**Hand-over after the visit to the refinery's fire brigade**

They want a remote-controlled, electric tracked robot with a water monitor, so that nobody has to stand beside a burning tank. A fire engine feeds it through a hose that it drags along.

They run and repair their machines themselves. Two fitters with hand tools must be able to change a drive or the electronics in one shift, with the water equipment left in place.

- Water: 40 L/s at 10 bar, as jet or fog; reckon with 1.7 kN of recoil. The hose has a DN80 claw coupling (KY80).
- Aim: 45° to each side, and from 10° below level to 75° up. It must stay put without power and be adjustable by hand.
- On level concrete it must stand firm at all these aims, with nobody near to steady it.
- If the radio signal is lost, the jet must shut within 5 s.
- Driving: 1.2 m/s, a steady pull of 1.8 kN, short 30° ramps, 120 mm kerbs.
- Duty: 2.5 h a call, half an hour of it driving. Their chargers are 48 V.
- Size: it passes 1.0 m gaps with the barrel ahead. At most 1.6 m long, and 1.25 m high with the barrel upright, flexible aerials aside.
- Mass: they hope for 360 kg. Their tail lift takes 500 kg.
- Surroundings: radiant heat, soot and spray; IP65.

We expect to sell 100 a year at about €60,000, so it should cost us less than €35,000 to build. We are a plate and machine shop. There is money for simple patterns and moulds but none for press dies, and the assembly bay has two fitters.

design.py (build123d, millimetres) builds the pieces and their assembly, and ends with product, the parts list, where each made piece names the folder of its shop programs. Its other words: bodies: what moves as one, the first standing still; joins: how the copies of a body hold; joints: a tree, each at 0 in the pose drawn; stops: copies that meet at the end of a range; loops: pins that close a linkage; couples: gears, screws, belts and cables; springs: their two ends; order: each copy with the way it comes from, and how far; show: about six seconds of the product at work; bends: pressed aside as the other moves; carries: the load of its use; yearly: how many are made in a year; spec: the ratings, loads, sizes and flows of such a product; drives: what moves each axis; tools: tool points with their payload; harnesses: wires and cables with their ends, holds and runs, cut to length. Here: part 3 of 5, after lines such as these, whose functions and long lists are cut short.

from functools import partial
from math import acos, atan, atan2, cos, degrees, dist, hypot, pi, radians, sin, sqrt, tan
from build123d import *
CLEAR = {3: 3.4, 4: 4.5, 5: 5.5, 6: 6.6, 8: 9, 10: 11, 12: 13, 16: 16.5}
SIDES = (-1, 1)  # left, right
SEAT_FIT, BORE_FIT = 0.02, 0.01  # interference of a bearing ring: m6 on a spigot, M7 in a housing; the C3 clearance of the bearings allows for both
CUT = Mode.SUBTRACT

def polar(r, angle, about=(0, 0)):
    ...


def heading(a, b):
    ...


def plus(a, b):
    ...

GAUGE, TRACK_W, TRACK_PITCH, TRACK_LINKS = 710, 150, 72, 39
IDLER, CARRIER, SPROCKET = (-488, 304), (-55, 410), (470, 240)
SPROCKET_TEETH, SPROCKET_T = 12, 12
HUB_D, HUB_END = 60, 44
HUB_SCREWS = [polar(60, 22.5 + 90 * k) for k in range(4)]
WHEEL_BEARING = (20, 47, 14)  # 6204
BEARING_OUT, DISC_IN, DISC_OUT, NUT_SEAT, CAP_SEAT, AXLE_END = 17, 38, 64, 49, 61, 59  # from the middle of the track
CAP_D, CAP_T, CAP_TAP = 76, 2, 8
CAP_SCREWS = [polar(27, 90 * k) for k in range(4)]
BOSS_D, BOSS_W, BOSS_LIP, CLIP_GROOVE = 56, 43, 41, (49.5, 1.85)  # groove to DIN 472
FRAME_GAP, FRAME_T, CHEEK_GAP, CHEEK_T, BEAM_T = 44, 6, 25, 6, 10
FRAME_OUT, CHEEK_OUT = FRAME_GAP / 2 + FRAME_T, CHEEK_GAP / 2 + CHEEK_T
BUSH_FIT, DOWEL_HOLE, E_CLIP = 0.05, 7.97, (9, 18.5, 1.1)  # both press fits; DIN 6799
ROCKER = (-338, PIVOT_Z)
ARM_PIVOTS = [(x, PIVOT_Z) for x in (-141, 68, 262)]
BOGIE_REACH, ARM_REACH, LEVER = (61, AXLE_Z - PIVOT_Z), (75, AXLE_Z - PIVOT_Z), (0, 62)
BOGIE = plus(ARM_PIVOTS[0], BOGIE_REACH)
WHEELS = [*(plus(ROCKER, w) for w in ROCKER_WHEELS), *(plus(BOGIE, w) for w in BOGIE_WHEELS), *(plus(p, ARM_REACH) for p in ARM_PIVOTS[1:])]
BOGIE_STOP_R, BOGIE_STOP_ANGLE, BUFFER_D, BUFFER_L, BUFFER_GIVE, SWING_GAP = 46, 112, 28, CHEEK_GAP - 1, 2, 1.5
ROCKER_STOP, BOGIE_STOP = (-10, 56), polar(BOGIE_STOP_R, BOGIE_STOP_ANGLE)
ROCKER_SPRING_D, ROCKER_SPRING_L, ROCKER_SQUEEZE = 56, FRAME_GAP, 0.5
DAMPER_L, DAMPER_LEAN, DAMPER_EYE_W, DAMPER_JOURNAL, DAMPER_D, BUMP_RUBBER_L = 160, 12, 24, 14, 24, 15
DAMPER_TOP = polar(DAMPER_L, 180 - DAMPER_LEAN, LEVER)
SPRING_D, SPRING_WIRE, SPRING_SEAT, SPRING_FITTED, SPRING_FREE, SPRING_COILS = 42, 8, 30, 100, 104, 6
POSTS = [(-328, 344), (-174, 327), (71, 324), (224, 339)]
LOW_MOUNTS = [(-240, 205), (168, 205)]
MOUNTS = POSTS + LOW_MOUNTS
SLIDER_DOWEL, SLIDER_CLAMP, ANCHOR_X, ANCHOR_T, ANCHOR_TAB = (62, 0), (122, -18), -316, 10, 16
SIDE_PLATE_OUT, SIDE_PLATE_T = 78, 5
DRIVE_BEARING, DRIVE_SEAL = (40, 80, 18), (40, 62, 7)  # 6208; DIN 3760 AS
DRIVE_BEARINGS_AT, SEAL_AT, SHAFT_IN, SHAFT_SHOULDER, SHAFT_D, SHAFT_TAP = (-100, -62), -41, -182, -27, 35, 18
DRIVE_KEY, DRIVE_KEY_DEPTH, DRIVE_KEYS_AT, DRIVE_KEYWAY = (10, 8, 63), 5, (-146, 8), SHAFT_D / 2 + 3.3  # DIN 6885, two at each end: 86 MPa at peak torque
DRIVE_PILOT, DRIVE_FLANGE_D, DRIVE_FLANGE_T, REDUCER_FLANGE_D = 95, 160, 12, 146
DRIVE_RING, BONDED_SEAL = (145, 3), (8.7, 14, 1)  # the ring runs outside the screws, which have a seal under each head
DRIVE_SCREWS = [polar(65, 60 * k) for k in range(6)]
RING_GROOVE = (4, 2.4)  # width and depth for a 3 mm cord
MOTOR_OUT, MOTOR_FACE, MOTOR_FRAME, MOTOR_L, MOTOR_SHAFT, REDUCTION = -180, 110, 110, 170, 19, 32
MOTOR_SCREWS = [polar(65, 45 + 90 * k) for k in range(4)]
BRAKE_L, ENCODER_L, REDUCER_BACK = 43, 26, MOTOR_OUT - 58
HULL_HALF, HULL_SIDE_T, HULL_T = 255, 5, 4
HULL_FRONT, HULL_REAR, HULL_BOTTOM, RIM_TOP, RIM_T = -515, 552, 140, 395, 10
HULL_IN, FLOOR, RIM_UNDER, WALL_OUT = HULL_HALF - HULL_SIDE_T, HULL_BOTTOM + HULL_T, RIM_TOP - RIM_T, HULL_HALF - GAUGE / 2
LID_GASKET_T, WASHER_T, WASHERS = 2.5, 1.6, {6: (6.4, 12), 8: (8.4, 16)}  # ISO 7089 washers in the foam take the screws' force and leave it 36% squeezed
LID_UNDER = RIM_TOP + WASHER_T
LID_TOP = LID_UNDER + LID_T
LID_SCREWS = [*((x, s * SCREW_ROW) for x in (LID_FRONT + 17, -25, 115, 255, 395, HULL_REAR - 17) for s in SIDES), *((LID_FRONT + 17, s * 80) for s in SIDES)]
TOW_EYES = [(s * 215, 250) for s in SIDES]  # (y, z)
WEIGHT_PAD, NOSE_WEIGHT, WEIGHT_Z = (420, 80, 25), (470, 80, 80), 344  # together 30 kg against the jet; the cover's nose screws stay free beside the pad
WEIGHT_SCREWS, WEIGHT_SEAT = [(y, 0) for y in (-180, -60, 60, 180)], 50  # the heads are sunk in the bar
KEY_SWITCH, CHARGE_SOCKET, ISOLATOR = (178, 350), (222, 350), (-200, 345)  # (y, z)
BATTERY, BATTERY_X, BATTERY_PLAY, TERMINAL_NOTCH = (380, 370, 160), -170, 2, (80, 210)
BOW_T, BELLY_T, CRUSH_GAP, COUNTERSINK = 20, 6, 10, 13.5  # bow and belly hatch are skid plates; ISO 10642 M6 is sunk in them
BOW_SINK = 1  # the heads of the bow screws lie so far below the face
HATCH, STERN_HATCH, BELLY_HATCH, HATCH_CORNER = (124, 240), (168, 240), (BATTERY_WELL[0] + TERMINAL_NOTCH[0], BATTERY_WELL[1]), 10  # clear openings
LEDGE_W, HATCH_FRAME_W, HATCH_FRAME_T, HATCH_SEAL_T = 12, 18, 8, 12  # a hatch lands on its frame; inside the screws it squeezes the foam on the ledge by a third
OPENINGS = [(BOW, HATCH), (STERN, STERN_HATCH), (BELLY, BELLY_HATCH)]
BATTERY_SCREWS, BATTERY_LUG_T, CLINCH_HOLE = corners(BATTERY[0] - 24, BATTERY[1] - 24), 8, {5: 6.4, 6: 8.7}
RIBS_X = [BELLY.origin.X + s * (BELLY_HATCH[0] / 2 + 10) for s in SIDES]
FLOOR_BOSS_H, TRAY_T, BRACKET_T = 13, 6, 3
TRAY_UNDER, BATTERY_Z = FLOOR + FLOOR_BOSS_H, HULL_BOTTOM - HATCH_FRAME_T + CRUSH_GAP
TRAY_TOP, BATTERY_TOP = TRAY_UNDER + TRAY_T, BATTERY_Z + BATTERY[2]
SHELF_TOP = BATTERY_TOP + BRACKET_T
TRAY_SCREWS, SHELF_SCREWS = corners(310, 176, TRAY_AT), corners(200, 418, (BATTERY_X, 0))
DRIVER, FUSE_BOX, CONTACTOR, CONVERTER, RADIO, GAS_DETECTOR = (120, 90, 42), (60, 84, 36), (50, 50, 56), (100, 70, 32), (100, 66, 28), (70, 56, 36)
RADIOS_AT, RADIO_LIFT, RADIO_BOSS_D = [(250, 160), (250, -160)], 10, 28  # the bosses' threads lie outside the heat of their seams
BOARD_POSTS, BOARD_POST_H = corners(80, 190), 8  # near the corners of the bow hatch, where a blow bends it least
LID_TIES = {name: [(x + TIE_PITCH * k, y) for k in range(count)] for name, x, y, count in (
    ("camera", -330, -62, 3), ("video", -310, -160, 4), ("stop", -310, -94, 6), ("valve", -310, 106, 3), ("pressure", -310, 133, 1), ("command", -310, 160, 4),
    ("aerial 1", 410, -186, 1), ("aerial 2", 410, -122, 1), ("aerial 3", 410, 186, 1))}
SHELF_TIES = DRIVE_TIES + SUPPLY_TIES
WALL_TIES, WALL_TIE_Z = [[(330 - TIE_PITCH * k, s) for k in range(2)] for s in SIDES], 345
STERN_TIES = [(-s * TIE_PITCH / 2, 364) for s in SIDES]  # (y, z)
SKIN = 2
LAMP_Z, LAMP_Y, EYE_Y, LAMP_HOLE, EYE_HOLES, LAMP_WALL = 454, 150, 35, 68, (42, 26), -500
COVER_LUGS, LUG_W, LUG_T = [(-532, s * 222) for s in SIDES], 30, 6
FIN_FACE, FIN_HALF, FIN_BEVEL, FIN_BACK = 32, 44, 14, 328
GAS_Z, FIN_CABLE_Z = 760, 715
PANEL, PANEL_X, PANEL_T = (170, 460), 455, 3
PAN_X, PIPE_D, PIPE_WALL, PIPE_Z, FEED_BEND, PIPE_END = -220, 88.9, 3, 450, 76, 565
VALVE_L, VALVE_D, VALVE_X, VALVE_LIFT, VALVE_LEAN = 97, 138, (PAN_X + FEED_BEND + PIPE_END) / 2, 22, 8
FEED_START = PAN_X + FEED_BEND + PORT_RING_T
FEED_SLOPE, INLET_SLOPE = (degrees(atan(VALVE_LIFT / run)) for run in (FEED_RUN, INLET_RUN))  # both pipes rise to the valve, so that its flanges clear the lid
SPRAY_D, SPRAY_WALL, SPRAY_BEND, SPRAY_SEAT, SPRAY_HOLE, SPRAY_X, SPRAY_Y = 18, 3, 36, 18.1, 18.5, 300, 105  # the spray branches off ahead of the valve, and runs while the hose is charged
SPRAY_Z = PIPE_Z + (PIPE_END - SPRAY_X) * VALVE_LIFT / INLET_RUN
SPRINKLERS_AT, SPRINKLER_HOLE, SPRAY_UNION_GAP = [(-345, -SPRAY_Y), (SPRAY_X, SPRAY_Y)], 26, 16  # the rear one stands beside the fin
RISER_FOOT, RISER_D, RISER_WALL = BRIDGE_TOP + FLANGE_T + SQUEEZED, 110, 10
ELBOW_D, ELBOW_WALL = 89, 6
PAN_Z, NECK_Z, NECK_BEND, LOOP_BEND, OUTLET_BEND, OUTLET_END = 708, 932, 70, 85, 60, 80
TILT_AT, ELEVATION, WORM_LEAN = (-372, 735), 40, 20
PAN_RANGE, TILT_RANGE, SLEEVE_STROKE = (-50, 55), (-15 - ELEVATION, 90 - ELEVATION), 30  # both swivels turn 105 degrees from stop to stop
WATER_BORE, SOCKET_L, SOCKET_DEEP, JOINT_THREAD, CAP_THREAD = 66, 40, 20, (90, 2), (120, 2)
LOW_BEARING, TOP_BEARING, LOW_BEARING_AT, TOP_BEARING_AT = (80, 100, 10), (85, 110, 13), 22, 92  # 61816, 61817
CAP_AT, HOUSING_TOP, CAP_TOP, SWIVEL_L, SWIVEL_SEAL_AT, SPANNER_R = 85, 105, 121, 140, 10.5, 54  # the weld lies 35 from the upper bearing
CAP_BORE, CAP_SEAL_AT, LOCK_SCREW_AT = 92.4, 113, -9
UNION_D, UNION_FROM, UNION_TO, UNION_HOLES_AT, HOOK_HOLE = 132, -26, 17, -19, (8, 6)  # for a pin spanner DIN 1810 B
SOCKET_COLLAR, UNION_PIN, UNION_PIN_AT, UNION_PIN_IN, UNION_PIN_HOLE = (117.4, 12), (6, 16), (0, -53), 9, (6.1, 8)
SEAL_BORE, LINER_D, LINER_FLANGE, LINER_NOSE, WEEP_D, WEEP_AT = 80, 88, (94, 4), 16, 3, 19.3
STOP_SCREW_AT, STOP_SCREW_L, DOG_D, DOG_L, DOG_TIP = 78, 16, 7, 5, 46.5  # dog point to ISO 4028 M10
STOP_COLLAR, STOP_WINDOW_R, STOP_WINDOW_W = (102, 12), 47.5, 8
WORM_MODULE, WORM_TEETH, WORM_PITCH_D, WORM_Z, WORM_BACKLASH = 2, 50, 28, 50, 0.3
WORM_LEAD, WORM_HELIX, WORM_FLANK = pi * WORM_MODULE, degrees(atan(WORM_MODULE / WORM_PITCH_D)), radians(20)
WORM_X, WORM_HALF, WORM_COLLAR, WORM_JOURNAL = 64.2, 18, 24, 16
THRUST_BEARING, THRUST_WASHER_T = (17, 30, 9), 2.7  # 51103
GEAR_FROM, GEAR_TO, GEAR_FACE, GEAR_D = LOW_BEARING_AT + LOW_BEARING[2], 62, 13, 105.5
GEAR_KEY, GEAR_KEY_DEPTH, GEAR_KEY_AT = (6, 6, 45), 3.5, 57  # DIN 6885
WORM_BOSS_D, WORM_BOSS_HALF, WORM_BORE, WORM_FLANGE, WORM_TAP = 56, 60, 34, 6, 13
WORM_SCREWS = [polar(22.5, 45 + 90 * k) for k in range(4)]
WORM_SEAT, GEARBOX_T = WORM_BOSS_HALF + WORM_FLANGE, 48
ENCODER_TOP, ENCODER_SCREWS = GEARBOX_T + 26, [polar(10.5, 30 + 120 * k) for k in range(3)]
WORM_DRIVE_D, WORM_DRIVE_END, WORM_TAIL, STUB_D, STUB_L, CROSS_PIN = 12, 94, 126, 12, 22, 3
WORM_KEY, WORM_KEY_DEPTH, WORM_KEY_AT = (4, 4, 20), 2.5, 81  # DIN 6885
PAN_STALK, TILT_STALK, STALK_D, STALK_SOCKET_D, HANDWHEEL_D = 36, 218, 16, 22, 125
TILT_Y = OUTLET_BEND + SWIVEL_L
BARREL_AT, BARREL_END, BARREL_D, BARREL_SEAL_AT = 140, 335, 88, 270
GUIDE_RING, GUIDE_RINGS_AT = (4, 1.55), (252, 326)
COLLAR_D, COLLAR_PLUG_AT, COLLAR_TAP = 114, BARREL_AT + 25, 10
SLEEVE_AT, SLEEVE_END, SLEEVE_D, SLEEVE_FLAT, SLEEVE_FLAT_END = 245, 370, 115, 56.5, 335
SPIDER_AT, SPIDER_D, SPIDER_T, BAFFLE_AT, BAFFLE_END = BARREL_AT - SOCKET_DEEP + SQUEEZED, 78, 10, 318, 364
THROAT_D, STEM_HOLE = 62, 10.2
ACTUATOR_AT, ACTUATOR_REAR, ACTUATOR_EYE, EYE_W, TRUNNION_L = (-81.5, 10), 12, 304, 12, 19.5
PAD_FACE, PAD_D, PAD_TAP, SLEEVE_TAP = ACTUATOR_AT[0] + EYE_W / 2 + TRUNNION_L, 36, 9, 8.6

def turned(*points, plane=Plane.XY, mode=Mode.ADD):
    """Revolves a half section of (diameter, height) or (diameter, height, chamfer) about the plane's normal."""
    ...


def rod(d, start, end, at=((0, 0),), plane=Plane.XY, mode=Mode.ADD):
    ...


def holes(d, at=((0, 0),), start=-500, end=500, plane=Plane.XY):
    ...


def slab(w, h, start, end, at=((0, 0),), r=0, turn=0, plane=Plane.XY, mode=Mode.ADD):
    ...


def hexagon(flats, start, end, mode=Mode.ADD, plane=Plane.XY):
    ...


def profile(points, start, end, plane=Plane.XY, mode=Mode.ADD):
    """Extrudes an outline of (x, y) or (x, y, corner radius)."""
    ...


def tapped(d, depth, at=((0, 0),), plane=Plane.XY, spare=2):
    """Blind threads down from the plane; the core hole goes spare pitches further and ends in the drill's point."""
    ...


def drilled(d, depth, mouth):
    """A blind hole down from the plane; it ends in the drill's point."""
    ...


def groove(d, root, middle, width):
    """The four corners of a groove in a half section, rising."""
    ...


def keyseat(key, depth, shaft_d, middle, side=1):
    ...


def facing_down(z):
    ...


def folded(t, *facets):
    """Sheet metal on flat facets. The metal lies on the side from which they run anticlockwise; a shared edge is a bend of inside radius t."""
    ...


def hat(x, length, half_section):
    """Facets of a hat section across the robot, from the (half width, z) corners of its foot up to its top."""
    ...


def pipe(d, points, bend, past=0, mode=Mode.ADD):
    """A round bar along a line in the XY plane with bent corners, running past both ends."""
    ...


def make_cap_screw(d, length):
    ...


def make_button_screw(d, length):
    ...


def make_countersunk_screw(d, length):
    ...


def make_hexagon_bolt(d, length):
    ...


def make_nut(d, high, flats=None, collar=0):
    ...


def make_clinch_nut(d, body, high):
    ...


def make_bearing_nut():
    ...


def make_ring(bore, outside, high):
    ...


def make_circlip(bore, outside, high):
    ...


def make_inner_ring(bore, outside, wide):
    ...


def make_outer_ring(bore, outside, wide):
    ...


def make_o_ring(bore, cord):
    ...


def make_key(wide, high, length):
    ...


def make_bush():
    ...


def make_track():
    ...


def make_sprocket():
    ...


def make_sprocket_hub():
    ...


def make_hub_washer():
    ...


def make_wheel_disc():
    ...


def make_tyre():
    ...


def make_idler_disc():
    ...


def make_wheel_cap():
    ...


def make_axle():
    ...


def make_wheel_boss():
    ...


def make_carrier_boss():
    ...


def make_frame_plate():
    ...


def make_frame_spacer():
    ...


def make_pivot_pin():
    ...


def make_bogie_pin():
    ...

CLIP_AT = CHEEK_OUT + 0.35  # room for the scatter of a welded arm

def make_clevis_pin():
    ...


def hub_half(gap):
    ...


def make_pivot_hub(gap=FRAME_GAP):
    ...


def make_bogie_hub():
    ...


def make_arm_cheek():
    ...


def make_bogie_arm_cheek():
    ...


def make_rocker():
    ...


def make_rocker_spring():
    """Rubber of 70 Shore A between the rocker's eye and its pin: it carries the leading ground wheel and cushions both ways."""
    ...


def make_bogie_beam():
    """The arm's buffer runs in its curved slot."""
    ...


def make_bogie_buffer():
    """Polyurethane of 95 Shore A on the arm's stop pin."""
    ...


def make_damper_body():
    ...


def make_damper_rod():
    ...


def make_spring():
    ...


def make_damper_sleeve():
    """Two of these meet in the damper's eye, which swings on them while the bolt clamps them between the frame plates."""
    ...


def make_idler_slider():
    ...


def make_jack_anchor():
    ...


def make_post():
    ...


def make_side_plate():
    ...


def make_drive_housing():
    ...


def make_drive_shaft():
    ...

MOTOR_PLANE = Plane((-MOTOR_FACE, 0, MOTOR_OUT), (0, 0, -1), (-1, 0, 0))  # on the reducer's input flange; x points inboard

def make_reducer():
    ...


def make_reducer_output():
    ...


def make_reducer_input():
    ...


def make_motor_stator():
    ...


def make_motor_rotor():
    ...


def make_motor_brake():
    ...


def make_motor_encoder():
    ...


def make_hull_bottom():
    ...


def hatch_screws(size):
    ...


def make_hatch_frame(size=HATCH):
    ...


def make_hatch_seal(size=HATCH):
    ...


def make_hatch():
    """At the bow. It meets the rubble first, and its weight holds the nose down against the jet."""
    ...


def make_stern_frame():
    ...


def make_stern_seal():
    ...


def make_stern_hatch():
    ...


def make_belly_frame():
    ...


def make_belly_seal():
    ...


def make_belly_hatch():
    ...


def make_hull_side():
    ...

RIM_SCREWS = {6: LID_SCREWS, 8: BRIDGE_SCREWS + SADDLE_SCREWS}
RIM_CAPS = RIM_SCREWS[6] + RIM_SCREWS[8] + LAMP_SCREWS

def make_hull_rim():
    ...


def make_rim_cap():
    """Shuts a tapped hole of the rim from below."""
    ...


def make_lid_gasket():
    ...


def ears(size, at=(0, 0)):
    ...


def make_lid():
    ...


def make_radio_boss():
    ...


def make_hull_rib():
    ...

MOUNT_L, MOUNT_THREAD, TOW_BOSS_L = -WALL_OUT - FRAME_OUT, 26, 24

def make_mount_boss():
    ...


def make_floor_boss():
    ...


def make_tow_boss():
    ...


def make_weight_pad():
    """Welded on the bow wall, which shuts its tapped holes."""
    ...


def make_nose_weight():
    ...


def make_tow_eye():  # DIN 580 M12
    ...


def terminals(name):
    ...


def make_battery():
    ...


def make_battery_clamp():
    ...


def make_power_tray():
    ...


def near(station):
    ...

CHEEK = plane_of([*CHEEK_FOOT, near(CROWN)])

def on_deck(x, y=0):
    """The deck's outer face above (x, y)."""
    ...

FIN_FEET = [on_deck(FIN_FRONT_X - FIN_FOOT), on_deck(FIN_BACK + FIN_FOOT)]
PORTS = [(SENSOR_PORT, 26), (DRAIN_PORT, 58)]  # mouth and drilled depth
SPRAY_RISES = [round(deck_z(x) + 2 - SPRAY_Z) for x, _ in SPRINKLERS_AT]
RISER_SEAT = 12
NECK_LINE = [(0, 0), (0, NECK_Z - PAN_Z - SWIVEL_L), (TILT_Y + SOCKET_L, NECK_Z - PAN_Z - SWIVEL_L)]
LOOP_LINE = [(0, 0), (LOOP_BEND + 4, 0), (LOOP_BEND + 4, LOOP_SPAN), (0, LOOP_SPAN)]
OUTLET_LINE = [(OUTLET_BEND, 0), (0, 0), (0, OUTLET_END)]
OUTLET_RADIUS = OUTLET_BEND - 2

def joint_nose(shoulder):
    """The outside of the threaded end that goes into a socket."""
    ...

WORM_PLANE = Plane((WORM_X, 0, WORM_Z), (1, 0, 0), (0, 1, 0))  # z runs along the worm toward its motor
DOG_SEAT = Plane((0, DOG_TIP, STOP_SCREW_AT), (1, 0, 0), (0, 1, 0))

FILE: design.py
HOUSING_SKIN = [(122, UNION_TO), (122, 68), (130, 72), (130, CAP_AT)]


def worm_boss(stock=0):
    half = WORM_BOSS_HALF + stock
    end = WORM_BOSS_D - 2 * stock * tan(radians(2))
    turned((0, -half), (end, -half), (WORM_BOSS_D + 2 * WORM_BOSS_HALF * tan(radians(2)), 0), (end, half), (0, half), plane=WORM_PLANE)


LOW_SEAT, TOP_SEAT = LOW_BEARING[1] - BORE_FIT, TOP_BEARING[1] - BORE_FIT
HOUSING_SECTION = [(LINER_FLANGE[0] + 0.2, 0), (CAP_THREAD[0], 0, 1.2), (CAP_THREAD[0], UNION_TO - 4), (CAP_THREAD[0] - 3, UNION_TO - 4), (CAP_THREAD[0] - 3, UNION_TO),
                   *HOUSING_SKIN, (CAP_THREAD[0] - 3, CAP_AT), (CAP_THREAD[0] - 3, CAP_AT + 4),
                   (CAP_THREAD[0], CAP_AT + 4), (CAP_THREAD[0], HOUSING_TOP - 0.3, 1.2), (TOP_SEAT, HOUSING_TOP - 0.3, 0.6), (TOP_SEAT, TOP_BEARING_AT),
                   (106.5, TOP_BEARING_AT), (106.5, GEAR_FROM + 1), (LOW_SEAT, GEAR_FROM + 1, 0.6), (LOW_SEAT, LOW_BEARING_AT - 0.5),
                   (95, LOW_BEARING_AT - 0.5), (95, UNION_TO), (LINER_D, UNION_TO), (LINER_D, LINER_FLANGE[1], 0.6), (LINER_FLANGE[0] + 0.2, LINER_FLANGE[1])]


def make_swivel_housing():
    bore = next(k for k, p in enumerate(HOUSING_SECTION) if p[0] == TOP_SEAT)
    with BuildPart() as housing:
        worm_boss()
        turned((0, HOUSING_TOP), *[(p[0] + 2, p[1]) for p in HOUSING_SECTION[bore:]], (0, 0), mode=CUT)
        turned(*HOUSING_SECTION)
        holes(WORM_BORE, plane=WORM_PLANE)
        drilled(UNION_PIN[0], UNION_PIN_IN, facing_down(0).shift_origin((*UNION_PIN_AT, 0)))
        holes(10, start=0, end=30, plane=DOG_SEAT)
        holes(WEEP_D, [(0, WEEP_AT)], -70, 0, Plane.YZ)  # what passes the seal runs out ahead of the bearings
        for s in SIDES:
            tapped(5, WORM_TAP, WORM_SCREWS, Plane((WORM_X, s * WORM_BOSS_HALF, WORM_Z), (1, 0, 0), (0, s, 0)))
    return housing.part


def make_swivel_cap():
    thread, top = CAP_THREAD[0], CAP_TOP
    with BuildPart() as cap:
        turned((thread, CAP_AT + 1), (130, CAP_AT + 1, 1), *groove(130, 127, 97, 3), *groove(130, 127, 109, 3), (130, top, 3), (CAP_BORE, top, 1.2), (CAP_BORE, HOUSING_TOP + 1),
               (102, HOUSING_TOP + 1), (102, HOUSING_TOP), (thread + 1, HOUSING_TOP), (thread + 1, HOUSING_TOP - 4), (thread, HOUSING_TOP - 4))
        for s in SIDES:  # for a pin spanner
            drilled(6, 6, Plane((s * SPANNER_R, 0, top)))
    return cap.part

def make_spigot():
    low, top, nose, lead_in = LOW_BEARING[0] + SEAT_FIT, TOP_BEARING[0] + SEAT_FIT, SEAL_BORE - 0.2, TOP_BEARING[0] - 0.1
    with BuildPart() as spigot:
        turned((WATER_BORE, 5, 0.5), (nose, 5, 1), *groove(nose, SEAL_BORE - 2 * RING_GROOVE[1], SWIVEL_SEAL_AT, RING_GROOVE[0]),
               *groove(nose, 76.5, LOW_BEARING_AT - 1.3, 2.6)[:3], (low, LOW_BEARING_AT), (low, TOP_BEARING_AT - 4), (lead_in, TOP_BEARING_AT - 4, 1),
               (lead_in, TOP_BEARING_AT - 1), (top, TOP_BEARING_AT), (top, HOUSING_TOP), (92, HOUSING_TOP),
               *groove(92, CAP_BORE - 2 * RING_GROOVE[1], CAP_SEAL_AT, RING_GROOVE[0]), (92, CAP_TOP + 1), (ELBOW_D, CAP_TOP + 4), (ELBOW_D, SWIVEL_L, 1), (WATER_BORE, SWIVEL_L, 5))
        keyseat(GEAR_KEY, GEAR_KEY_DEPTH, LOW_BEARING[0], GEAR_KEY_AT)
    return spigot.part


STOP_WINDOW = [90 - end + s * degrees((STOP_WINDOW_W - DOG_D) / 2 / (STOP_COLLAR[0] / 2)) for s, end in zip(SIDES, PAN_RANGE)]


def make_gear_spacer():
    """Keyed to the spigot; the housing's stop screw runs in the window of its collar."""
    bore, (collar, high) = LOW_BEARING[0] + 0.1, STOP_COLLAR
    low, top = STOP_SCREW_AT - high / 2, STOP_SCREW_AT + high / 2
    with BuildPart() as spacer:
        turned((bore, GEAR_TO, 0.5), (92, GEAR_TO), (92, low), (collar, low), (collar, top), (92, top), (92, TOP_BEARING_AT),
               (TOP_BEARING[0] + 0.2, TOP_BEARING_AT), (TOP_BEARING[0] + 0.2, TOP_BEARING_AT - 5), (bore, TOP_BEARING_AT - 5, 0.5))
        with BuildSketch(Plane.XY.offset(GEAR_TO)) as window:
            SlotArc(Edge.make_circle(STOP_WINDOW_R, start_angle=STOP_WINDOW[1], end_angle=STOP_WINDOW[0]), STOP_WINDOW_W)
            with Locations(*[Location(polar(STOP_WINDOW_R, a), a) for a in STOP_WINDOW]):
                Rectangle(STOP_WINDOW_W, STOP_WINDOW_W, align=(Align.MIN, Align.CENTER))
        extrude(window.sketch, top + 1 - GEAR_TO, dir=(0, 0, 1), mode=CUT)
        slab(GEAR_KEYWAY, GEAR_KEY[0], GEAR_TO, TOP_BEARING_AT, [(GEAR_KEYWAY / 2, 0)], mode=CUT)
    return spacer.part


GEAR_PITCH_R = WORM_MODULE * WORM_TEETH / 2 / cos(radians(WORM_HELIX))
GEAR_KEYWAY = LOW_BEARING[0] / 2 + 2.8
HOB_R, TOOTH_DEPTH = WORM_X - GEAR_PITCH_R + 1.25 * WORM_MODULE, 2.25 * WORM_MODULE  # tips and roots wrap the worm
GEAR_BLANK = [(LOW_BEARING[0] + 0.1, GEAR_FROM, 0.5), (85, GEAR_FROM), (85, GEAR_FROM + 1), (92, GEAR_FROM + 1), (92, WORM_Z - GEAR_FACE / 2), (GEAR_D, WORM_Z - GEAR_FACE / 2),
              (GEAR_D, WORM_Z + GEAR_FACE / 2), (92, WORM_Z + GEAR_FACE / 2), (92, GEAR_TO), (LOW_BEARING[0] + 0.1, GEAR_TO, 0.5)]


def tooth_gap(z):
    """The gap that the worm's thread generates z from the middle of the face: the rise of its root, and its width on the pitch circle."""
    reach = sqrt(HOB_R ** 2 - z ** 2)
    middle = (reach + WORM_X - GEAR_D / 2) / 2
    thread_width = WORM_LEAD / 2 - (2 * hypot(middle, z) - WORM_PITCH_D) * tan(WORM_FLANK)
    return HOB_R - reach, thread_width + WORM_BACKLASH + 2 * (middle + GEAR_PITCH_R - WORM_X) * tan(WORM_FLANK)


def make_worm_wheel():
    """Throated, so that it bears on the hardened worm along lines: 310 MPa at the rated 65 N m, and 380 if one tooth bears it all."""
    with BuildPart() as gap:
        for k in range(-3, 4):
            z = k * (GEAR_FACE + 1) / 6
            rise, wide = tooth_gap(z)
            root, tip, twist = WORM_X - HOB_R + rise, GEAR_D / 2 + 0.2, z * tan(radians(WORM_HELIX)) / GEAR_PITCH_R
            rolls = {r: acos(GEAR_PITCH_R * cos(WORM_FLANK) / r) for r in (root, (root + tip) / 2, tip)}
            flanks = [[polar(r, degrees(twist + s * (wide / 2 / GEAR_PITCH_R + tan(a) - a - tan(WORM_FLANK) + WORM_FLANK))) for r, a in rolls.items()] for s in SIDES]
            with BuildSketch(Plane.XY.offset(WORM_Z + z)):
                with BuildLine():
                    ThreePointArc(*flanks[0])
                    Line(flanks[0][2], flanks[1][2])
                    ThreePointArc(*flanks[1][::-1])
                    Line(flanks[1][0], flanks[0][0])
                make_face()
        loft()
    with BuildPart() as wheel:
        turned(*GEAR_BLANK)
        with Locations((0, 0, WORM_Z)):
            Torus(WORM_X + TOOTH_DEPTH, HOB_R, mode=CUT)
        with PolarLocations(0, WORM_TEETH):
            add(gap.part, mode=CUT)
        slab(GEAR_KEYWAY, GEAR_KEY[0], GEAR_FROM, GEAR_TO, [(GEAR_KEYWAY / 2, 0)], mode=CUT)
    return wheel.part


WORM_TIP, WORM_ROOT = WORM_PITCH_D + 2 * WORM_MODULE, WORM_PITCH_D - 2.5 * WORM_MODULE
WORM_GROOVE = WORM_LEAD / 2 - 2.5 * WORM_MODULE * tan(WORM_FLANK)
WORM_NECK = [(WORM_TIP, WORM_HALF), (22, WORM_HALF), (22, WORM_COLLAR), (THRUST_BEARING[0] - 0.02, WORM_COLLAR), (THRUST_BEARING[0] - 0.02, WORM_COLLAR + 6), (WORM_JOURNAL - 0.05, WORM_COLLAR + 7)]
WORM_BLANK = [(0, -WORM_TAIL - STUB_L), (WORM_JOURNAL - 0.05, -WORM_TAIL - STUB_L, 0.8), *((d, -z) for d, z in WORM_NECK[::-1]), *WORM_NECK,
              (WORM_JOURNAL - 0.05, WORM_SEAT, 0.5), (WORM_DRIVE_D - 0.03, WORM_SEAT), (WORM_DRIVE_D - 0.03, WORM_DRIVE_END, 0.5), (0, WORM_DRIVE_END)]
THRUST_END = WORM_COLLAR + THRUST_BEARING[2]


def make_worm():
    root, tip = WORM_ROOT / 2, WORM_TIP / 2 + 0.3
    wide = WORM_GROOVE / 2 + (tip - root) * tan(WORM_FLANK)
    with BuildPart() as turn:
        with BuildLine():
            Helix(WORM_LEAD, WORM_LEAD, WORM_PITCH_D / 2)
        with BuildSketch(Plane.XZ):
            Polygon((root, -WORM_GROOVE / 2), (tip, -wide), (tip, wide), (root, WORM_GROOVE / 2), align=None)
        sweep(is_frenet=True)
    with BuildPart() as worm:
        turned(*WORM_BLANK, plane=Plane.XY.rotated((0, 0, 40)))
        for k in range(-4, 4):
            with Locations((0, 0, k * WORM_LEAD)):
                add(turn.part, mode=CUT)
        keyseat(WORM_KEY, WORM_KEY_DEPTH, WORM_DRIVE_D, WORM_KEY_AT)
        holes(CROSS_PIN, [(0, -WORM_TAIL - STUB_L / 2)], plane=Plane.YZ)
    return worm.part


def make_worm_bearing():
    seat, rim, floor = THRUST_BEARING[1] + 0.1, THRUST_END - THRUST_WASHER_T + 0.2, THRUST_END + 0.05
    with BuildPart() as bearing:
        turned((WORM_JOURNAL, floor, 0.5), (seat, floor), (seat, rim), (WORM_BORE - 0.03, rim, 0.6), (WORM_BORE - 0.03, WORM_BOSS_HALF), (WORM_BOSS_D, WORM_BOSS_HALF),
               (WORM_BOSS_D, WORM_SEAT, 0.5), (WORM_JOURNAL, WORM_SEAT, 0.5))
        holes(CLEAR[5], WORM_SCREWS)
    return bearing.part


def stalk_blank(length):
    stub, core = STUB_D - 0.03, WORM_JOURNAL - 0.25
    return [(WORM_JOURNAL, 0, 0.4), (STALK_SOCKET_D, 0, 0.5), (STALK_SOCKET_D, STUB_L + 9), (STALK_D, STUB_L + 12), (STALK_D, length, 0.5), (stub, length),
            (stub, length + STUB_L, 0.5), (0, length + STUB_L), (0, STUB_L + 3 + 0.3 * core), (core, STUB_L + 3), (core, STUB_L + 1), (WORM_JOURNAL, STUB_L + 1)]


def make_pan_stalk(length=PAN_STALK):
    """Lengthens a worm to its handwheel."""
    with BuildPart() as stalk:
        turned(*stalk_blank(length))
        holes(CROSS_PIN, [(0, STUB_L / 2), (0, length + STUB_L / 2)], plane=Plane.YZ)
    return stalk.part


def make_tilt_stalk():
    return make_pan_stalk(TILT_STALK)


def make_handwheel():
    with BuildPart() as wheel:
        turned((0, 0), (26, 0, 1), (26, 18), (34, 22), (34, 33, 2), (0, 33))
        with Locations((0, 0, 27)):
            Torus(HANDWHEEL_D / 2 - 7, 7)
        profile([(-56, -9), (0, -15), (56, -9), (56, 9), (0, 15), (-56, 9)], 23, 31)
        holes(STUB_D, end=STUB_L + 1)
        holes(CROSS_PIN, [(0, STUB_L / 2)], plane=Plane.YZ)
    return wheel.part


def make_gearmotor():
    with BuildPart() as case:
        turned((0, 0), (68, 0, 3), (68, GEARBOX_T, 3), (32, GEARBOX_T), *groove(32, 30.5, ENCODER_TOP - 5, 1), (32, ENCODER_TOP, 2), (0, ENCODER_TOP))  # gearbox, encoder and its cover
        holes(3, ENCODER_SCREWS, ENCODER_TOP - 8)
        turned((0, 24), (36, 24), (36, 38), (48, 38, 1), (48, 112, 4), (20, 112), (20, 118, 2), (0, 118), plane=Plane((12, 0, 30), (1, 0, 0), (0, 1, 0)))  # motor can
        terminals("Gearmotor")
        holes(22.1, end=34)
        holes(CLEAR[5], WORM_SCREWS)
    return case.part


def make_gearmotor_output():
    with BuildPart() as sleeve:
        rod(22, 1, 33.9)
        holes(WORM_DRIVE_D)
        slab(8, WORM_KEY[0], 0, 34, [(4, 0)], mode=CUT)
    return sleeve.part


LIMIT_T, LIMIT_COLLAR = GEARBOX_T - SKIN, 54


def make_limit_box():
    with BuildPart() as box:
        slab(128, 58, 0, LIMIT_T, [(30, 0)], 6)
        slab(60, 58, -48, 0, [(64, 0)], 6)
        holes(24.1)
        holes(35, start=10.9, end=21.1)
        terminals("Limit switch box")
        holes(CLEAR[5], WORM_SCREWS)
    return box.part


def make_limit_rotor():
    with BuildPart() as rotor:
        rod(24, 1, LIMIT_COLLAR + 5)
        rod(34, 11, 21)
        holes(WORM_JOURNAL)
        holes(4, [(0, LIMIT_COLLAR)], 0, 20, Plane.YZ)
    return rotor.part


def make_limit_switch_guard():
    with BuildPart() as guard:
        folded(SKIN, *hat(30, 138, [(32, -3), (32, LIMIT_T)]))
        holes(26)
        holes(CLEAR[5], WORM_SCREWS)
    return guard.part


def make_neck_elbow():
    with BuildPart() as elbow:
        pipe(ELBOW_D, NECK_LINE, NECK_BEND)
        pipe(ELBOW_D - 2 * ELBOW_WALL, NECK_LINE, NECK_BEND, 1, CUT)
    return elbow.part


def make_return_bend():
    with BuildPart() as bend:
        pipe(ELBOW_D, LOOP_LINE, LOOP_BEND)
        pipe(ELBOW_D - 2 * ELBOW_WALL, LOOP_LINE, LOOP_BEND, 1, CUT)
    return bend.part


PAD_BLEND = 3
PAD_PLANE = Plane((PAD_FACE, ACTUATOR_REAR, 0), (0, 1, 0), (-1, 0, 0))


def make_outlet_elbow():
    with BuildPart() as elbow:
        pipe(ELBOW_D, OUTLET_LINE, OUTLET_RADIUS)
        rod(PAD_D, -42, 0, plane=PAD_PLANE)  # pad for the nozzle actuator
        fillet(elbow.edges(Select.NEW), PAD_BLEND)
        pipe(ELBOW_D - 2 * ELBOW_WALL, OUTLET_LINE, OUTLET_RADIUS, 1, CUT)
        tapped(6, PAD_TAP, [(0, ACTUATOR_AT[1])], PAD_PLANE)
    return elbow.part


COLLAR_PLUG = Plane((0, -COLLAR_D / 2, COLLAR_PLUG_AT), (1, 0, 0), (0, -1, 0))


def make_barrel():
    d = BARREL_D - 0.4
    rear, front = (groove(d, BARREL_D - 2 * GUIDE_RING[1], z, GUIDE_RING[0] + 0.2) for z in GUIDE_RINGS_AT)
    with BuildPart() as barrel:
        turned((SPIDER_D + 0.3, SPIDER_AT), *joint_nose(BARREL_AT), (COLLAR_D, BARREL_AT, 1), *groove(COLLAR_D, 110, BARREL_AT + 16, 4), (COLLAR_D, BARREL_AT + 32, 2), (d, BARREL_AT + 32),
               *rear, *groove(d, BARREL_D - 2 * RING_GROOVE[1], BARREL_SEAL_AT, RING_GROOVE[0]), *front, (d, BARREL_END, 1.5), (THROAT_D, BARREL_END, 2), (THROAT_D, BARREL_END - 25),
               (WATER_BORE, BARREL_END - 60), (WATER_BORE, SPIDER_AT + SPIDER_T), (SPIDER_D + 0.3, SPIDER_AT + SPIDER_T))
        tapped(4, COLLAR_TAP, plane=COLLAR_PLUG)
    return barrel.part


ACTUATOR_SIDE = heading((0, 0), ACTUATOR_AT)


def make_guide_ring():
    with BuildPart() as ring:
        rod(BARREL_D - 0.06, 0, GUIDE_RING[0])
        holes(BARREL_D - 2 * GUIDE_RING[1])
        slab(BARREL_D, 3, 0, GUIDE_RING[0], [(BARREL_D / 2, 0)], mode=CUT)
    return ring.part


def make_sleeve():
    with BuildPart() as sleeve:
        turned((BARREL_D, SLEEVE_AT, 1.5), (SLEEVE_D, SLEEVE_AT, 1), (SLEEVE_D, SLEEVE_END - 14), (SLEEVE_D + 4, SLEEVE_END - 14, 0.5), (SLEEVE_D + 4, SLEEVE_END, 1),
               (BARREL_D + 18, SLEEVE_END), (BARREL_D, SLEEVE_END - 6))
        slab(10, 60, SLEEVE_AT, SLEEVE_FLAT_END, [(SLEEVE_FLAT + 5, 0)], mode=CUT)
        tapped(6, SLEEVE_TAP, [(0, ACTUATOR_EYE)], Plane.YZ.offset(SLEEVE_FLAT), 1.5)
    return sleeve.part


def make_spider():
    with BuildPart() as spider:
        with BuildSketch():
            Circle(SPIDER_D / 2)
            Circle(THROAT_D / 2, mode=CUT)
            Circle(11.5)
            with PolarLocations(18, 3):
                Rectangle(34, 10)
        extrude(amount=SPIDER_T)
        holes(STEM_HOLE)
    return spider.part


STEM_FROM, STEM_TO, STEM_THREAD = SPIDER_AT - 13, BAFFLE_END + 13, 15


def make_stem():
    with BuildPart() as stem:
        turned((0, STEM_FROM), (10, STEM_FROM, 1), (10, SPIDER_AT + SPIDER_T), (16, SPIDER_AT + SPIDER_T), (16, BAFFLE_AT), (10, BAFFLE_AT), (10, STEM_TO, 1), (0, STEM_TO))
    return stem.part


def make_baffle():
    with BuildPart() as baffle:
        turned((STEM_HOLE, BAFFLE_AT), (18, BAFFLE_AT), (36, BARREL_END - 3), (70, BARREL_END + 7), (70, BARREL_END + 13), (22, BAFFLE_END), (STEM_HOLE, BAFFLE_END))
    return baffle.part


def make_trunnion():
    with BuildPart() as trunnion:
        turned((6.4, 0), (16, 0, 0.5), (16, TRUNNION_L, 0.5), (9.95, TRUNNION_L), (9.95, TRUNNION_L + EYE_W, 0.4), (6.4, TRUNNION_L + EYE_W))
    return trunnion.part


def make_actuator():
    with BuildPart() as case:
        slab(38, 80, 100, 123, [(0, 21)], 12)  # gearbox
        slab(34, 38, 123, 224, r=7)  # screw tube
        turned((0, 123), (38, 123), *groove(38, 36, 135, 2), (38, 214, 2), (0, 214), plane=Plane((0, 41, 0)))  # motor
        rod(26, 224, 232)
        rod(16, 88, 100)
        rod(8, 45, 88)  # tie rod
        holes(20.1, start=140)
        terminals("Actuator")
    return case.part


def make_actuator_clevis():
    with BuildPart() as clevis:
        slab(18, 52, 84, 100, [(10, 4)], 3)
        rod(12, -6, 1, [(-16, 92)], Plane.YZ)  # clamp screw
        hexagon(5, -6, -2, CUT, Plane.YZ.shift_origin((0, -16, 92)))
        holes(16)
    return clevis.part


def make_actuator_eye():
    with BuildPart() as eye:
        rod(11, ACTUATOR_REAR + 8, 45)
        hexagon(14, 37, 45)
        rod(26, -EYE_W / 2, EYE_W / 2, [(0, ACTUATOR_REAR)], Plane.YZ)
        holes(10, [(0, ACTUATOR_REAR)], plane=Plane.YZ)
    return eye.part


def make_actuator_rod():
    with BuildPart() as ram:
        turned((0, 140 + SLEEVE_STROKE), (20, 140 + SLEEVE_STROKE), (20, ACTUATOR_EYE + 11, 2), (0, ACTUATOR_EYE + 11))
        slab(10, 24, ACTUATOR_EYE - 11, ACTUATOR_EYE + 11, [(s * (EYE_W / 2 + 4.8), 0) for s in SIDES], mode=CUT)
        holes(10, [(0, ACTUATOR_EYE)], plane=Plane.YZ)
    return ram.part


# Places
def frame(origin, x=(1, 0, 0), z=(0, 0, 1)):
    return Location(Plane(origin, x, z))


def upright(side, p=(0, 0), out=0):
    """In a track unit, out from its middle plane, with z toward the left of the robot."""
    return frame((p[0], side * (GAUGE / 2 + out), p[1]), z=(0, -1, 0))


def across(side, p, way, out=0):
    """In a track unit, with z pointing along way * y, and out from the middle plane that way."""
    return frame((p[0], side * GAUGE / 2 + way * out, p[1]), z=(0, way, 0))


def lengthwise(x, y, z, way=1):
    return frame((x, y, z), (0, way, 0), (way, 0, 0))


OVER, RADIAL = Rot(180, 0, 0), Rot(0, 90, 0)
ROLLERS = [(s, p) for s in SIDES for p in (*WHEELS, CARRIER)]
AXLES = ROLLERS + [(s, IDLER) for s in SIDES]
CAP_TURNS = (18, 40, 52, 20, 50, 70, 0, 30)
DISCS = [across(s, p, way) * Rot(0, 0, CAP_TURNS[(*WHEELS, CARRIER, IDLER).index(p)]) for s, p in AXLES for way in (s, -s)]
CAPPED = DISCS[::2] + DISCS[-3::2]
ARMS = [(s, p) for s in SIDES for p in ARM_PIVOTS]
PIVOTS = [(s, p) for s in SIDES for p in (ROCKER, *ARM_PIVOTS)]
ROCKER_PIN = plus(ROCKER, ROCKER_STOP)
DAMPERS = [upright(s, plus(p, DAMPER_TOP)) * Rot(0, 0, -DAMPER_LEAN) * frame((0, 0, 0), (0, 1, 0), (1, 0, 0)) for s, p in ARMS]
CLEVISES = [upright(s, plus(p, LEVER)) for s, p in ARMS] + [upright(s, plus(BOGIE, BOGIE_STOP)) for s in SIDES]
DRIVES = [across(s, SPROCKET, s) for s in SIDES]
MOTORS = [drive * Location(MOTOR_PLANE) for drive in DRIVES]
LEFT_CHEEK = CHEEK.offset(SKIN / 2)
RIGHT_CHEEK = Plane(near(tuple(LEFT_CHEEK.origin)), near(tuple(CHEEK.x_dir)), near(tuple(-CHEEK.z_dir)))
ON_PANEL = Location(on_deck(PANEL_X).offset(PANEL_T))
FEET = [Location(foot) * Rot(0, 0, 180 * k) for k, foot in enumerate(FIN_FEET)]
UNDER_DECK = Pos(0, 0, -SKIN - LUG_T)
HATCHES = [Location(wall) for wall, _ in OPENINGS]
IN_FRAME, ON_FRAME = Pos(0, 0, HATCH_FRAME_T - HATCH_SEAL_T + 1), Pos(0, 0, HATCH_FRAME_T)  # seals are drawn free, into both faces that squeeze them
BOARD_FOOT = HATCHES[0] * ON_FRAME * OVER
BOARD_MOUNTS = [BOARD_FOOT * Pos(*p, BOARD_POST_H) for p in BOARD_POSTS]
PANEL_UNITS = [lengthwise(HULL_REAR, *p) for p in (KEY_SWITCH, CHARGE_SOCKET)]
MAIN_SWITCH = lengthwise(HULL_REAR, *ISOLATOR)
ON_BOW = lengthwise(HULL_FRONT, 0, WEIGHT_Z, -1)
NOSE_UNITS = [lengthwise(LAMP_WALL - BRACKET_T, y, LAMP_Z, -1) for y in (-LAMP_Y, LAMP_Y, -EYE_Y, EYE_Y)]
ON_LID = [p for row in LID_TIES.values() for p in row]
ON_WALLS = WALL_TIES[0] + WALL_TIES[1]
TIES = ON_LID + SHELF_TIES + ON_WALLS + STERN_TIES
TIE_PLACES = [*(Pos(*p, LID_TOP) for p in ON_LID), *(Pos(*p, SHELF_TOP) for p in SHELF_TIES), *(frame((x, s * HULL_IN, WALL_TIE_Z), z=(0, -s, 0)) for x, s in ON_WALLS),
              *(lengthwise(HULL_REAR - HULL_T, *p, -1) for p in STERN_TIES)]
GAS_PLACE = frame((FIN_BACK, 0, GAS_Z), (0, 0, 1), (-1, 0, 0))
INLET = frame((PIPE_END, 0, PIPE_Z), (0, 0, 1), (1, 0, 0))
FEED_PIPES = [frame((x, 0, PIPE_Z), (0, 0, 1), (way, 0, 0)) * Rot(0, slope, 0) for x, way, slope in ((FEED_START, 1, FEED_SLOPE), (PIPE_END, -1, INLET_SLOPE))]
PORT_RING = lengthwise(PAN_X + FEED_BEND, 0, PIPE_Z)
PRESSURE_SENSOR, DRAIN = (PORT_RING * Location(mouth) for mouth, _ in PORTS)
SPRAY_BRANCHES = [frame((SPRAY_X, -SPRAY_Y, SPRAY_Z), (0, -1, 0), (0, 0, -1)), lengthwise(SPRAY_X, SPRAY_Y, SPRAY_Z)]  # the left one turns ahead, the right one up
SPRINKLERS = [Pos(*p, SPRAY_Z + rise) for p, rise in zip(SPRINKLERS_AT, SPRAY_RISES)]
BATTERY_PLACE, RISER = Pos(BATTERY_X, 0, BATTERY_Z), Pos(PAN_X, 0, RISER_FOOT + RISER_SEAT)
VALVE = Pos(VALVE_X, 0, PIPE_Z + VALVE_LIFT) * Rot(VALVE_LEAN - 90, 0, 0)
PAN = frame((PAN_X, 0, PAN_Z))
TILT = frame((TILT_AT[0], TILT_Y, TILT_AT[1]), z=(0, -1, 0)) * Rot(0, 0, 90 + WORM_LEAN)
SWIVELS = [PAN, TILT]
WORMS = [swivel * Location(WORM_PLANE) for swivel in SWIVELS]
WORM_ENDS = [worm * end for worm in WORMS for end in (Pos(), OVER)]
STALKS = [worm * OVER * Pos(0, 0, WORM_TAIL) for worm in WORMS]
HANDWHEELS = [stalk * Pos(0, 0, length) for stalk, length in zip(STALKS, (PAN_STALK, TILT_STALK))]
LIMIT = WORMS[1] * OVER * Pos(0, 0, WORM_SEAT)
JET_WAY = (-cos(radians(ELEVATION)), 0, sin(radians(ELEVATION)))
JET = frame((TILT_AT[0], 0, TILT_AT[1]), (0, 1, 0), JET_WAY)
OUTLET = JET * Pos(0, 0, BARREL_AT) * Rot(0, 0, 90)
SLEEVE = JET * Rot(0, 0, ACTUATOR_SIDE)
ACTUATOR = JET * Pos(*ACTUATOR_AT)
TRUNNIONS = [JET * Pos(PAD_FACE, ACTUATOR_AT[1], ACTUATOR_REAR) * Rot(0, -90, 0), SLEEVE * Pos(SLEEVE_FLAT, 0, ACTUATOR_EYE) * RADIAL]

if __name__ == "__main__":
    def copies(piece, places):
        return [place * piece for place in places]

    assembly = Compound(children=[
        make_hull_bottom(),  # Hull bottom
        *copies(make_hull_side(), [upright(s, out=WALL_OUT - HULL_SIDE_T / 2) for s in SIDES]),  # Hull side
        Pos(0, 0, RIM_UNDER) * make_hull_rim(),  # Hull rim
        *copies(make_rim_cap(), [Pos(*p, RIM_UNDER) for p in RIM_CAPS]),  # Rim cap
        HATCHES[0] * make_hatch_frame(),  # Hatch frame
        HATCHES[0] * IN_FRAME * make_hatch_seal(),  # Hatch seal
        HATCHES[0] * ON_FRAME * make_hatch(),  # Hatch
        HATCHES[1] * make_stern_frame(),  # Stern frame
        HATCHES[1] * IN_FRAME * make_stern_seal(),  # Stern seal
        HATCHES[1] * ON_FRAME * make_stern_hatch(),  # Stern hatch
        HATCHES[2] * make_belly_frame(),  # Belly frame
        HATCHES[2] * IN_FRAME * make_belly_seal(),  # Belly seal
        HATCHES[2] * ON_FRAME * make_belly_hatch(),  # Belly hatch
        *copies(make_countersunk_screw(6, 25), [HATCHES[0] * ON_FRAME * Pos(*p, BOW_T - BOW_SINK - 0.03) for p in hatch_screws(HATCH)]),  # Bow screw
        *copies(make_button_screw(6, 10), [HATCHES[1] * ON_FRAME * Pos(*p, HULL_T) for p in hatch_screws(STERN_HATCH)]),  # Hatch screw
        *copies(make_countersunk_screw(6, 12), [HATCHES[2] * ON_FRAME * Pos(*p, BELLY_T - 0.03) for p in hatch_screws(BELLY_HATCH)]),  # Belly screw
        *copies(make_hull_rib(), [lengthwise(x, 0, FLOOR) for x in RIBS_X]),  # Hull rib
        *copies(make_mount_boss(), [across(s, p, s, WALL_OUT) for s in SIDES for p in MOUNTS]),  # Mount boss
        *copies(make_floor_boss(), [Pos(*p, FLOOR) for p in TRAY_SCREWS + SHELF_SCREWS]),  # Floor boss
        *copies(make_tow_boss(), [lengthwise(HULL_REAR, *p) for p in TOW_EYES]),  # Tow boss
        *copies(make_tow_eye(), [lengthwise(HULL_REAR + TOW_BOSS_L, *p) for p in TOW_EYES]),  # Towing eye
        ON_BOW * make_weight_pad(),  # Weight pad
        ON_BOW * Pos(0, 0, WEIGHT_PAD[2]) * make_nose_weight(),  # Nose weight
        *copies(make_cap_screw(10, 70), [ON_BOW * Pos(*p, WEIGHT_PAD[2] + WEIGHT_SEAT) for p in WEIGHT_SCREWS]),  # Weight screw
        Pos(0, 0, RIM_TOP - 0.25) * make_lid_gasket(),  # Lid gasket
        *copies(make_ring(*WASHERS[6], WASHER_T), [Pos(*p, RIM_TOP) for p in RIM_SCREWS[6]]),  # Small stop washer
        *copies(make_ring(*WASHERS[8], WASHER_T), [Pos(*p, RIM_TOP) for p in RIM_SCREWS[8]]),  # Large stop washer
        Pos(0, 0, LID_UNDER) * make_lid(),  # Lid
        *copies(make_radio_boss(), [Pos(*p, LID_TOP) for at in RADIOS_AT for p in ears(RADIO, at)]),  # Radio boss
        *copies(make_cap_screw(6, 16), [Pos(*p, LID_TOP) for p in LID_SCREWS]),  # Lid screw

        *copies(make_drive_housing(), DRIVES),  # Drive housing
        *copies(make_o_ring(*DRIVE_RING), [d * Pos(0, 0, WALL_OUT + RING_GROOVE[1] / 2) for d in DRIVES]),  # Flange O-ring
        *copies(make_ring(DRIVE_SEAL[0], DRIVE_SEAL[1] + 0.25, DRIVE_SEAL[2]), [d * Pos(0, 0, SEAL_AT) for d in DRIVES]),  # Shaft seal
        *copies(make_drive_shaft(), DRIVES),  # Drive shaft

        *copies(make_inner_ring(*DRIVE_BEARING), [d * Pos(0, 0, z) for d in DRIVES for z in DRIVE_BEARINGS_AT]),  # Drive bearing inner ring
        *copies(make_outer_ring(*DRIVE_BEARING), [d * Pos(0, 0, z) for d in DRIVES for z in DRIVE_BEARINGS_AT]),  # Drive bearing outer ring
        *copies(make_circlip(72, 83.5, 2.5), [d * Pos(0, 0, DRIVE_BEARINGS_AT[0] - 2.55) for d in DRIVES]),  # Drive circlip
        *copies(make_key(*DRIVE_KEY), [d * Rot(0, 0, a) * Pos(SHAFT_D / 2 - DRIVE_KEY_DEPTH, 0, z) for d in DRIVES for a in (0, 180) for z in DRIVE_KEYS_AT]),  # Drive key
        *copies(make_ring(*BONDED_SEAL), [d * Pos(*p, WALL_OUT + DRIVE_FLANGE_T) for d in DRIVES for p in DRIVE_SCREWS]),  # Sealing washer
        *copies(make_cap_screw(8, 30), [d * Pos(*p, WALL_OUT + DRIVE_FLANGE_T + BONDED_SEAL[2]) for d in DRIVES for p in DRIVE_SCREWS]),  # Drive screw
        *copies(make_reducer(), DRIVES),  # Reducer
        *copies(make_reducer_output(), DRIVES),  # Reducer output
        *copies(make_reducer_input(), MOTORS),  # Reducer input
        *copies(make_motor_stator(), MOTORS),  # Motor stator
        *copies(make_motor_rotor(), MOTORS),  # Motor rotor
        *copies(make_motor_brake(), [m * Pos(0, 0, MOTOR_L) for m in MOTORS]),  # Motor brake
        *copies(make_motor_encoder(), [m * Pos(0, 0, MOTOR_L + BRAKE_L) for m in MOTORS]),  # Motor encoder
        *copies(make_cap_screw(8, 25), [m * Pos(*p, 12) for m in MOTORS for p in MOTOR_SCREWS]),  # Motor screw
        *copies(make_sprocket_hub(), DRIVES),  # Sprocket hub
        *copies(make_sprocket(), DRIVES),  # Sprocket
        *copies(make_button_screw(10, 20), [d * Pos(*p, SPROCKET_T / 2 + 8) for d in DRIVES for p in HUB_SCREWS]),  # Sprocket screw
        *copies(make_hub_washer(), [d * Pos(0, 0, HUB_END) for d in DRIVES]),  # Hub washer
        *copies(make_cap_screw(10, 20), [d * Pos(0, 0, HUB_END + 5) for d in DRIVES]),  # Hub screw

        *copies(make_track(), [upright(s) for s in SIDES]),  # Track
        *copies(make_frame_plate(), [upright(s) * Pos(0, 0, z * (FRAME_GAP + FRAME_T) / 2) for s in SIDES for z in SIDES]),  # Frame plate
        *copies(make_frame_spacer(), [upright(s, p) for s in SIDES for p in MOUNTS]),  # Frame spacer
        *copies(make_post(), [across(s, p, s, FRAME_OUT) for s in SIDES for p in POSTS]),  # Post
        *copies(make_ring(13, 30, 6), [across(s, p, s, FRAME_OUT) for s in SIDES for p in LOW_MOUNTS]),  # Mount washer
        *copies(make_hexagon_bolt(12, 80), [across(s, p, s, FRAME_OUT + 6) for s in SIDES for p in LOW_MOUNTS]),  # Mount bolt
        *copies(make_side_plate(), [upright(s, out=SIDE_PLATE_OUT + SIDE_PLATE_T / 2) for s in SIDES]),  # Side plate
        *copies(make_button_screw(6, 12), [across(s, p, s, SIDE_PLATE_OUT + SIDE_PLATE_T) for s in SIDES for p in POSTS]),  # Side plate screw
        *copies(make_pivot_pin(), [upright(s, p) for s, p in PIVOTS] + [upright(s, ROCKER_PIN) for s in SIDES]),  # Pivot pin
        *copies(make_ring(10.5, 30, 2.5), [across(s, p, way, FRAME_OUT) for s, p in PIVOTS for way in SIDES]),  # Pivot washer
        *copies(make_button_screw(10, 20), [across(s, p, way, FRAME_OUT + 2.5) for s, p in PIVOTS for way in SIDES]),  # Pivot screw
        *copies(make_pivot_hub(), [upright(s, p) for s, p in PIVOTS]),  # Pivot hub
        *copies(make_bush(), [across(s, p, way, hub_half(FRAME_GAP)) for s, p in PIVOTS for way in SIDES]),  # Bush
        *copies(make_rocker(), [upright(s, ROCKER) for s in SIDES]),  # Rocker
        *copies(make_bogie_arm_cheek(), [upright(s, ARM_PIVOTS[0]) * Pos(0, 0, z * (CHEEK_GAP + CHEEK_T) / 2) for s in SIDES for z in SIDES]),  # Bogie arm cheek
        *copies(make_arm_cheek(), [upright(s, p) * Pos(0, 0, z * (CHEEK_GAP + CHEEK_T) / 2) for s in SIDES for p in ARM_PIVOTS[1:] for z in SIDES]),  # Arm cheek
        *copies(make_bogie_beam(), [upright(s, BOGIE) for s in SIDES]),  # Bogie beam
        *copies(make_bogie_hub(), [upright(s, BOGIE) for s in SIDES]),  # Bogie hub
        *copies(make_bush(), [across(s, BOGIE, way, hub_half(CHEEK_GAP)) for s in SIDES for way in SIDES]),  # Bush
        *copies(make_bogie_pin(), [upright(s, BOGIE) for s in SIDES]),  # Bogie pin
        *copies(make_bogie_buffer(), [across(s, plus(BOGIE, BOGIE_STOP), s, -BUFFER_L / 2) for s in SIDES]),  # Bogie buffer
        *copies(make_ring(10.5, 30, 2.5), [across(s, BOGIE, way, CHEEK_OUT) for s in SIDES for way in SIDES]),  # Pivot washer
        *copies(make_button_screw(10, 20), [across(s, BOGIE, way, CHEEK_OUT + 2.5) for s in SIDES for way in SIDES]),  # Pivot screw
        *copies(make_rocker_spring(), [across(s, ROCKER_PIN, s, -ROCKER_SPRING_L / 2) for s in SIDES]),  # Rocker spring
        *copies(make_ring(10.5, 30, 2.5), [across(s, ROCKER_PIN, way, FRAME_OUT) for s in SIDES for way in SIDES]),  # Pivot washer
        *copies(make_button_screw(10, 20), [across(s, ROCKER_PIN, way, FRAME_OUT + 2.5) for s in SIDES for way in SIDES]),  # Pivot screw
        *copies(make_damper_body(), DAMPERS),  # Damper body
        *copies(make_damper_rod(), DAMPERS),  # Damper rod
        *copies(make_spring(), [d * Pos(0, 0, SPRING_SEAT) for d in DAMPERS]),  # Damper spring
        *copies(make_ring(10, DAMPER_D - 2, BUMP_RUBBER_L), [d * Pos(0, 0, SPRING_SEAT + SPRING_FITTED - 2 - BUMP_RUBBER_L) for d in DAMPERS]),  # Damper buffer
        *copies(make_clevis_pin(), CLEVISES),  # Clevis pin
        *copies(make_circlip(*E_CLIP), [c * Pos(0, 0, CLIP_AT) for c in CLEVISES]),  # E-clip
        *copies(make_damper_sleeve(), [across(s, plus(p, DAMPER_TOP), way) for s, p in ARMS for way in SIDES]),  # Damper sleeve
        *copies(make_cap_screw(10, 70), [across(s, plus(p, DAMPER_TOP), s, FRAME_OUT) for s, p in ARMS]),  # Damper bolt
        *copies(make_nut(10, 8.4, collar=3), [across(s, plus(p, DAMPER_TOP), -s, FRAME_OUT) for s, p in ARMS]),  # Damper nut
        *copies(make_idler_slider(), [upright(s, IDLER) for s in SIDES]),  # Idler slider
        *copies(make_ring(0, 8, 55), [across(s, plus(IDLER, SLIDER_DOWEL), s, -27.5) for s in SIDES]),  # Slider dowel
        *copies(make_cap_screw(8, 70), [across(s, plus(IDLER, SLIDER_CLAMP), s, FRAME_OUT) for s in SIDES]),  # Clamp bolt
        *copies(make_nut(8, 6.8, collar=2.4), [across(s, plus(IDLER, SLIDER_CLAMP), -s, FRAME_OUT) for s in SIDES]),  # Clamp nut
        *copies(make_jack_anchor(), [lengthwise(ANCHOR_X, s * GAUGE / 2, IDLER[1]) for s in SIDES]),  # Jack anchor
        *copies(make_hexagon_bolt(12, 80), [lengthwise(ANCHOR_X + ANCHOR_T + 0.1, s * GAUGE / 2, IDLER[1]) for s in SIDES]),  # Jack screw
        *copies(make_nut(12, 6), [lengthwise(ANCHOR_X - 0.1 - 6 * k, s * GAUGE / 2, IDLER[1], -1) for s in SIDES for k in range(2)]),  # Jack nut

        *copies(make_wheel_boss(), [upright(s, p) for s in SIDES for p in WHEELS]),  # Wheel boss
        *copies(make_carrier_boss(), [upright(s, CARRIER) for s in SIDES]),  # Carrier boss
        *copies(make_axle(), [upright(s, p) for s, p in AXLES]),  # Axle
        *copies(make_inner_ring(*WHEEL_BEARING), [across(s, p, way, BEARING_OUT - WHEEL_BEARING[2]) for s, p in AXLES for way in SIDES]),  # Wheel bearing inner ring
        *copies(make_outer_ring(*WHEEL_BEARING), [across(s, p, way, BEARING_OUT - WHEEL_BEARING[2]) for s, p in AXLES for way in SIDES]),  # Wheel bearing outer ring
        *copies(make_circlip(41, CLIP_GROOVE[0], 1.75), [across(s, p, -1, BEARING_OUT + 0.05) for s, p in AXLES]),  # Wheel circlip
        *copies(make_wheel_disc(), DISCS[:-4]),  # Wheel disc
        *copies(make_tyre(), DISCS[:-4]),  # Tyre
        *copies(make_idler_disc(), DISCS[-4:]),  # Idler disc
        *copies(make_bearing_nut(), [d * Pos(0, 0, NUT_SEAT) for d in DISCS]),  # Axle nut
        *copies(make_wheel_cap(), [d * Pos(0, 0, CAP_SEAT) for d in CAPPED]),  # Wheel cap
        *copies(make_button_screw(4, 8), [d * Pos(*p, CAP_SEAT + CAP_T) for d in CAPPED for p in CAP_SCREWS]),  # Cap screw

        BATTERY_PLACE * make_battery(),  # Battery
        make_battery_clamp(),  # Battery clamp
        *copies(make_clinch_nut(6, 11, 4), [BATTERY_PLACE * Pos(*p, BATTERY[2] + BRACKET_T) for p in BATTERY_SCREWS]),  # Battery nut
        *copies(make_cap_screw(6, 16), [BATTERY_PLACE * Pos(*p, BATTERY[2] - BATTERY_LUG_T) * OVER for p in BATTERY_SCREWS]),  # Battery screw
        Pos(0, 0, TRAY_UNDER) * make_power_tray(),  # Power tray
        *copies(make_cap_screw(6, 12), [Pos(*p, TRAY_TOP) for p in TRAY_SCREWS] + [Pos(*p, TRAY_UNDER + BRACKET_T) for p in SHELF_SCREWS]),  # Tray screw
